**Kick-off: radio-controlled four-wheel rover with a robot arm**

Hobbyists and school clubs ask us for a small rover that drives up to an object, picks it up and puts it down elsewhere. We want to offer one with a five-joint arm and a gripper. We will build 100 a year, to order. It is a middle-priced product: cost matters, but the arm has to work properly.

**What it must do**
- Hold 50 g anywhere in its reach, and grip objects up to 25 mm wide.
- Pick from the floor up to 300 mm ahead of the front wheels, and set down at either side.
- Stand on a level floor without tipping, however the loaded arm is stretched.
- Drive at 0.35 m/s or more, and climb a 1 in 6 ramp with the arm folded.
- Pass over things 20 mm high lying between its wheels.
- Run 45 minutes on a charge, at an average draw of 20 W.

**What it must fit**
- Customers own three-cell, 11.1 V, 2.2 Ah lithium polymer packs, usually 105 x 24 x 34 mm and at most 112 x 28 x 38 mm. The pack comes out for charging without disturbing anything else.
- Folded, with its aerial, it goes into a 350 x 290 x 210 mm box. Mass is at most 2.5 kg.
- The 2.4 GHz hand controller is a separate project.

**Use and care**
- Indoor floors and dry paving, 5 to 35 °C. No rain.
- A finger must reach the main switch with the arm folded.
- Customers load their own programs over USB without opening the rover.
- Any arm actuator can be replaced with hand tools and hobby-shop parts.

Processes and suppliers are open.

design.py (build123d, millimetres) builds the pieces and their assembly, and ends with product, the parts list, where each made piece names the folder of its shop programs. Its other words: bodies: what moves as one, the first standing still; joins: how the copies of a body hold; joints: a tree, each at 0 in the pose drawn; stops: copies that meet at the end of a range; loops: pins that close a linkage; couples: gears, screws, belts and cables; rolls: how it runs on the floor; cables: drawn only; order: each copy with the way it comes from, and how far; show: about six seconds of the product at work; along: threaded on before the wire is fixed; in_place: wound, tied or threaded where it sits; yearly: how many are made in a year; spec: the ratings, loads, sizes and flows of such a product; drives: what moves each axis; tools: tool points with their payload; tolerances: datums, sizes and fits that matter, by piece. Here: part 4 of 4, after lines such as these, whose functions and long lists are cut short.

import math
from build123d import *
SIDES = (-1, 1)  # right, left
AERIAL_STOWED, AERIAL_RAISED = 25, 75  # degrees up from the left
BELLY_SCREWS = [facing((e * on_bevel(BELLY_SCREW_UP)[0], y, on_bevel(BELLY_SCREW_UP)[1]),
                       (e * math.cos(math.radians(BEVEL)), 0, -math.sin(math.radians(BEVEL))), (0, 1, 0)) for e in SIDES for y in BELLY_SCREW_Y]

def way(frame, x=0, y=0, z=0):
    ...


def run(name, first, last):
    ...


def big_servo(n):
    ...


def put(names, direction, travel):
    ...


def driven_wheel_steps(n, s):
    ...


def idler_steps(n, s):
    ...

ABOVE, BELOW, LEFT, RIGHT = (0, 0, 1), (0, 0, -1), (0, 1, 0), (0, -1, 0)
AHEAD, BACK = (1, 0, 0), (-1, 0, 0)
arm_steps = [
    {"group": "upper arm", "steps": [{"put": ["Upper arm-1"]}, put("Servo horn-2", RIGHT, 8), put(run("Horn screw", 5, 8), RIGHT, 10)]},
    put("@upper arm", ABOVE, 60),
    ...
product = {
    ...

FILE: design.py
    "order": [
        {"put": ["Chassis tub-1"]},
        {"put": run("Lamp", 1, 4), "path": [[-24, 0, 0], [0, 0, 35]]},
        *[{"put": [f"Gear motor-{n}", f"Gear motor shaft-{n}"], "path": [[0, -s * 7, 0], [0, 0, 1.5], [0, -s * 14.3, 0], [25, 0, 0], [0, 0, 60]]} for n, s in zip((1, 2), SIDES)],
        put(run("Motor screw", 1, 4), RIGHT, 12), put(run("Motor screw", 5, 8), LEFT, 12),
        *driven_wheel_steps(1, -1), *driven_wheel_steps(2, 1), *idler_steps(1, -1), *idler_steps(2, 1),
        {"put": ["Aerial jack-1"], "path": [[30, 0, 0], [0, 0, 35]]}, put("Aerial nut-1", BACK, 12),
        {"group": "tray", "steps": [
            {"put": ["Belly plate-1"]},
            put(run("Door insert", 1, 2), BELOW, 8),
            put(["Protection board-1", "Battery plug-1", "Balance plug-1"], ABOVE, 25),
            put(["Controller board-1", "Motor driver-1", "Regulator-1", "Radio module-1"], ABOVE, 30),
            put(run("Board screw", 1, 10), ABOVE, 30),
            {"group": "shield", "steps": [{"put": ["Carrier board-1"]}, put([*run("Short header", 1, 4), "Long header-1", *run("Shield spacer", 1, 2)], BELOW, 8)]},
            put("@shield", ABOVE, 20), put(run("Shield screw", 1, 2), ABOVE, 30)]},
        put("@tray", BELOW, 50),
        put(run("Belly screw", 1, 3), way(BELLY_SCREWS[0], z=1), 12), put(run("Belly screw", 4, 6), way(BELLY_SCREWS[3], z=1), 12),
        {"group": "deck", "steps": [
            {"put": ["Deck-1"]},
            put(["Power switch-1", "Power switch rocker-1"], ABOVE, 25),
            {"group": "hub", "steps": [
                {"put": ["Turntable hub-1"]}, put("Servo horn-1", BELOW, 10), put(run("Horn screw", 1, 4), BELOW, 14),
                put(["Turntable bearing inner ring-1", "Turntable bearing outer ring-1"], ABOVE, 12), put("Turntable ring-1", ABOVE, 12)]},
            put("@hub", ABOVE, 12), put(run("Ring screw", 1, 4), ABOVE, 14),
            put("Turntable-1", ABOVE, 12), put(run("Hub screw", 1, 4), BELOW, 28),
            put(big_servo(1), BELOW, 24), put(run("Servo screw", 1, 4), BELOW, 40),
            *arm_steps,
            *[step for n in (1, 2) for step in (put(f"Lead plug-{3 + n}", ABOVE, 10), put(f"Servo plug-{n}", BACK, 10))],
            {"put": [*run("Arm tie", 1, 4), *run("Plug tie", 1, 2), "Cable tie-1"], "in_place": "tied"}]},
        put("@deck", ABOVE, 75), put(run("Deck screw", 1, 6), ABOVE, 40),
        put(["Aerial base-1", "Aerial rod-1"], BACK, 10),
        {"group": "battery", "steps": [{"put": ["Battery door-1"]}, put("Battery-1", ABOVE, 15), {"put": ["Battery strap-1"], "in_place": "threaded"}]},
        put("@battery", BELOW, 40), put(run("Door screw", 1, 2), BELOW, 12),
    ],
    "show": [
        {"move": {"power": 20, "aerial": AERIAL_RAISED - AERIAL_STOWED}, "seconds": 0.4},
        {"move": {"roll": 150, "shoulder": 60, "elbow": -50, "gripper": 22}, "seconds": 1.3},
        {"move": {"shoulder": 135, "elbow": -85, "wrist pitch": 12, "wrist roll": -5}, "seconds": 1.3},
        {"move": {"gripper": -25}, "seconds": 0.5},
        {"move": {"shoulder": 75, "elbow": -70, "wrist pitch": -20, "turntable": 70, "wrist roll": 80}, "seconds": 1.4},
        {"move": {"gripper": 15}, "seconds": 0.4},
        {"move": {"roll": 0, "turntable": 0, "wrist roll": 0, "wrist pitch": 0, "shoulder": 45, "elbow": -30}, "seconds": 1.2},
    ],
    "spec": {"grams": 2200, "volts": 11.1, "watts": 20, "run_hours": 0.75},
}
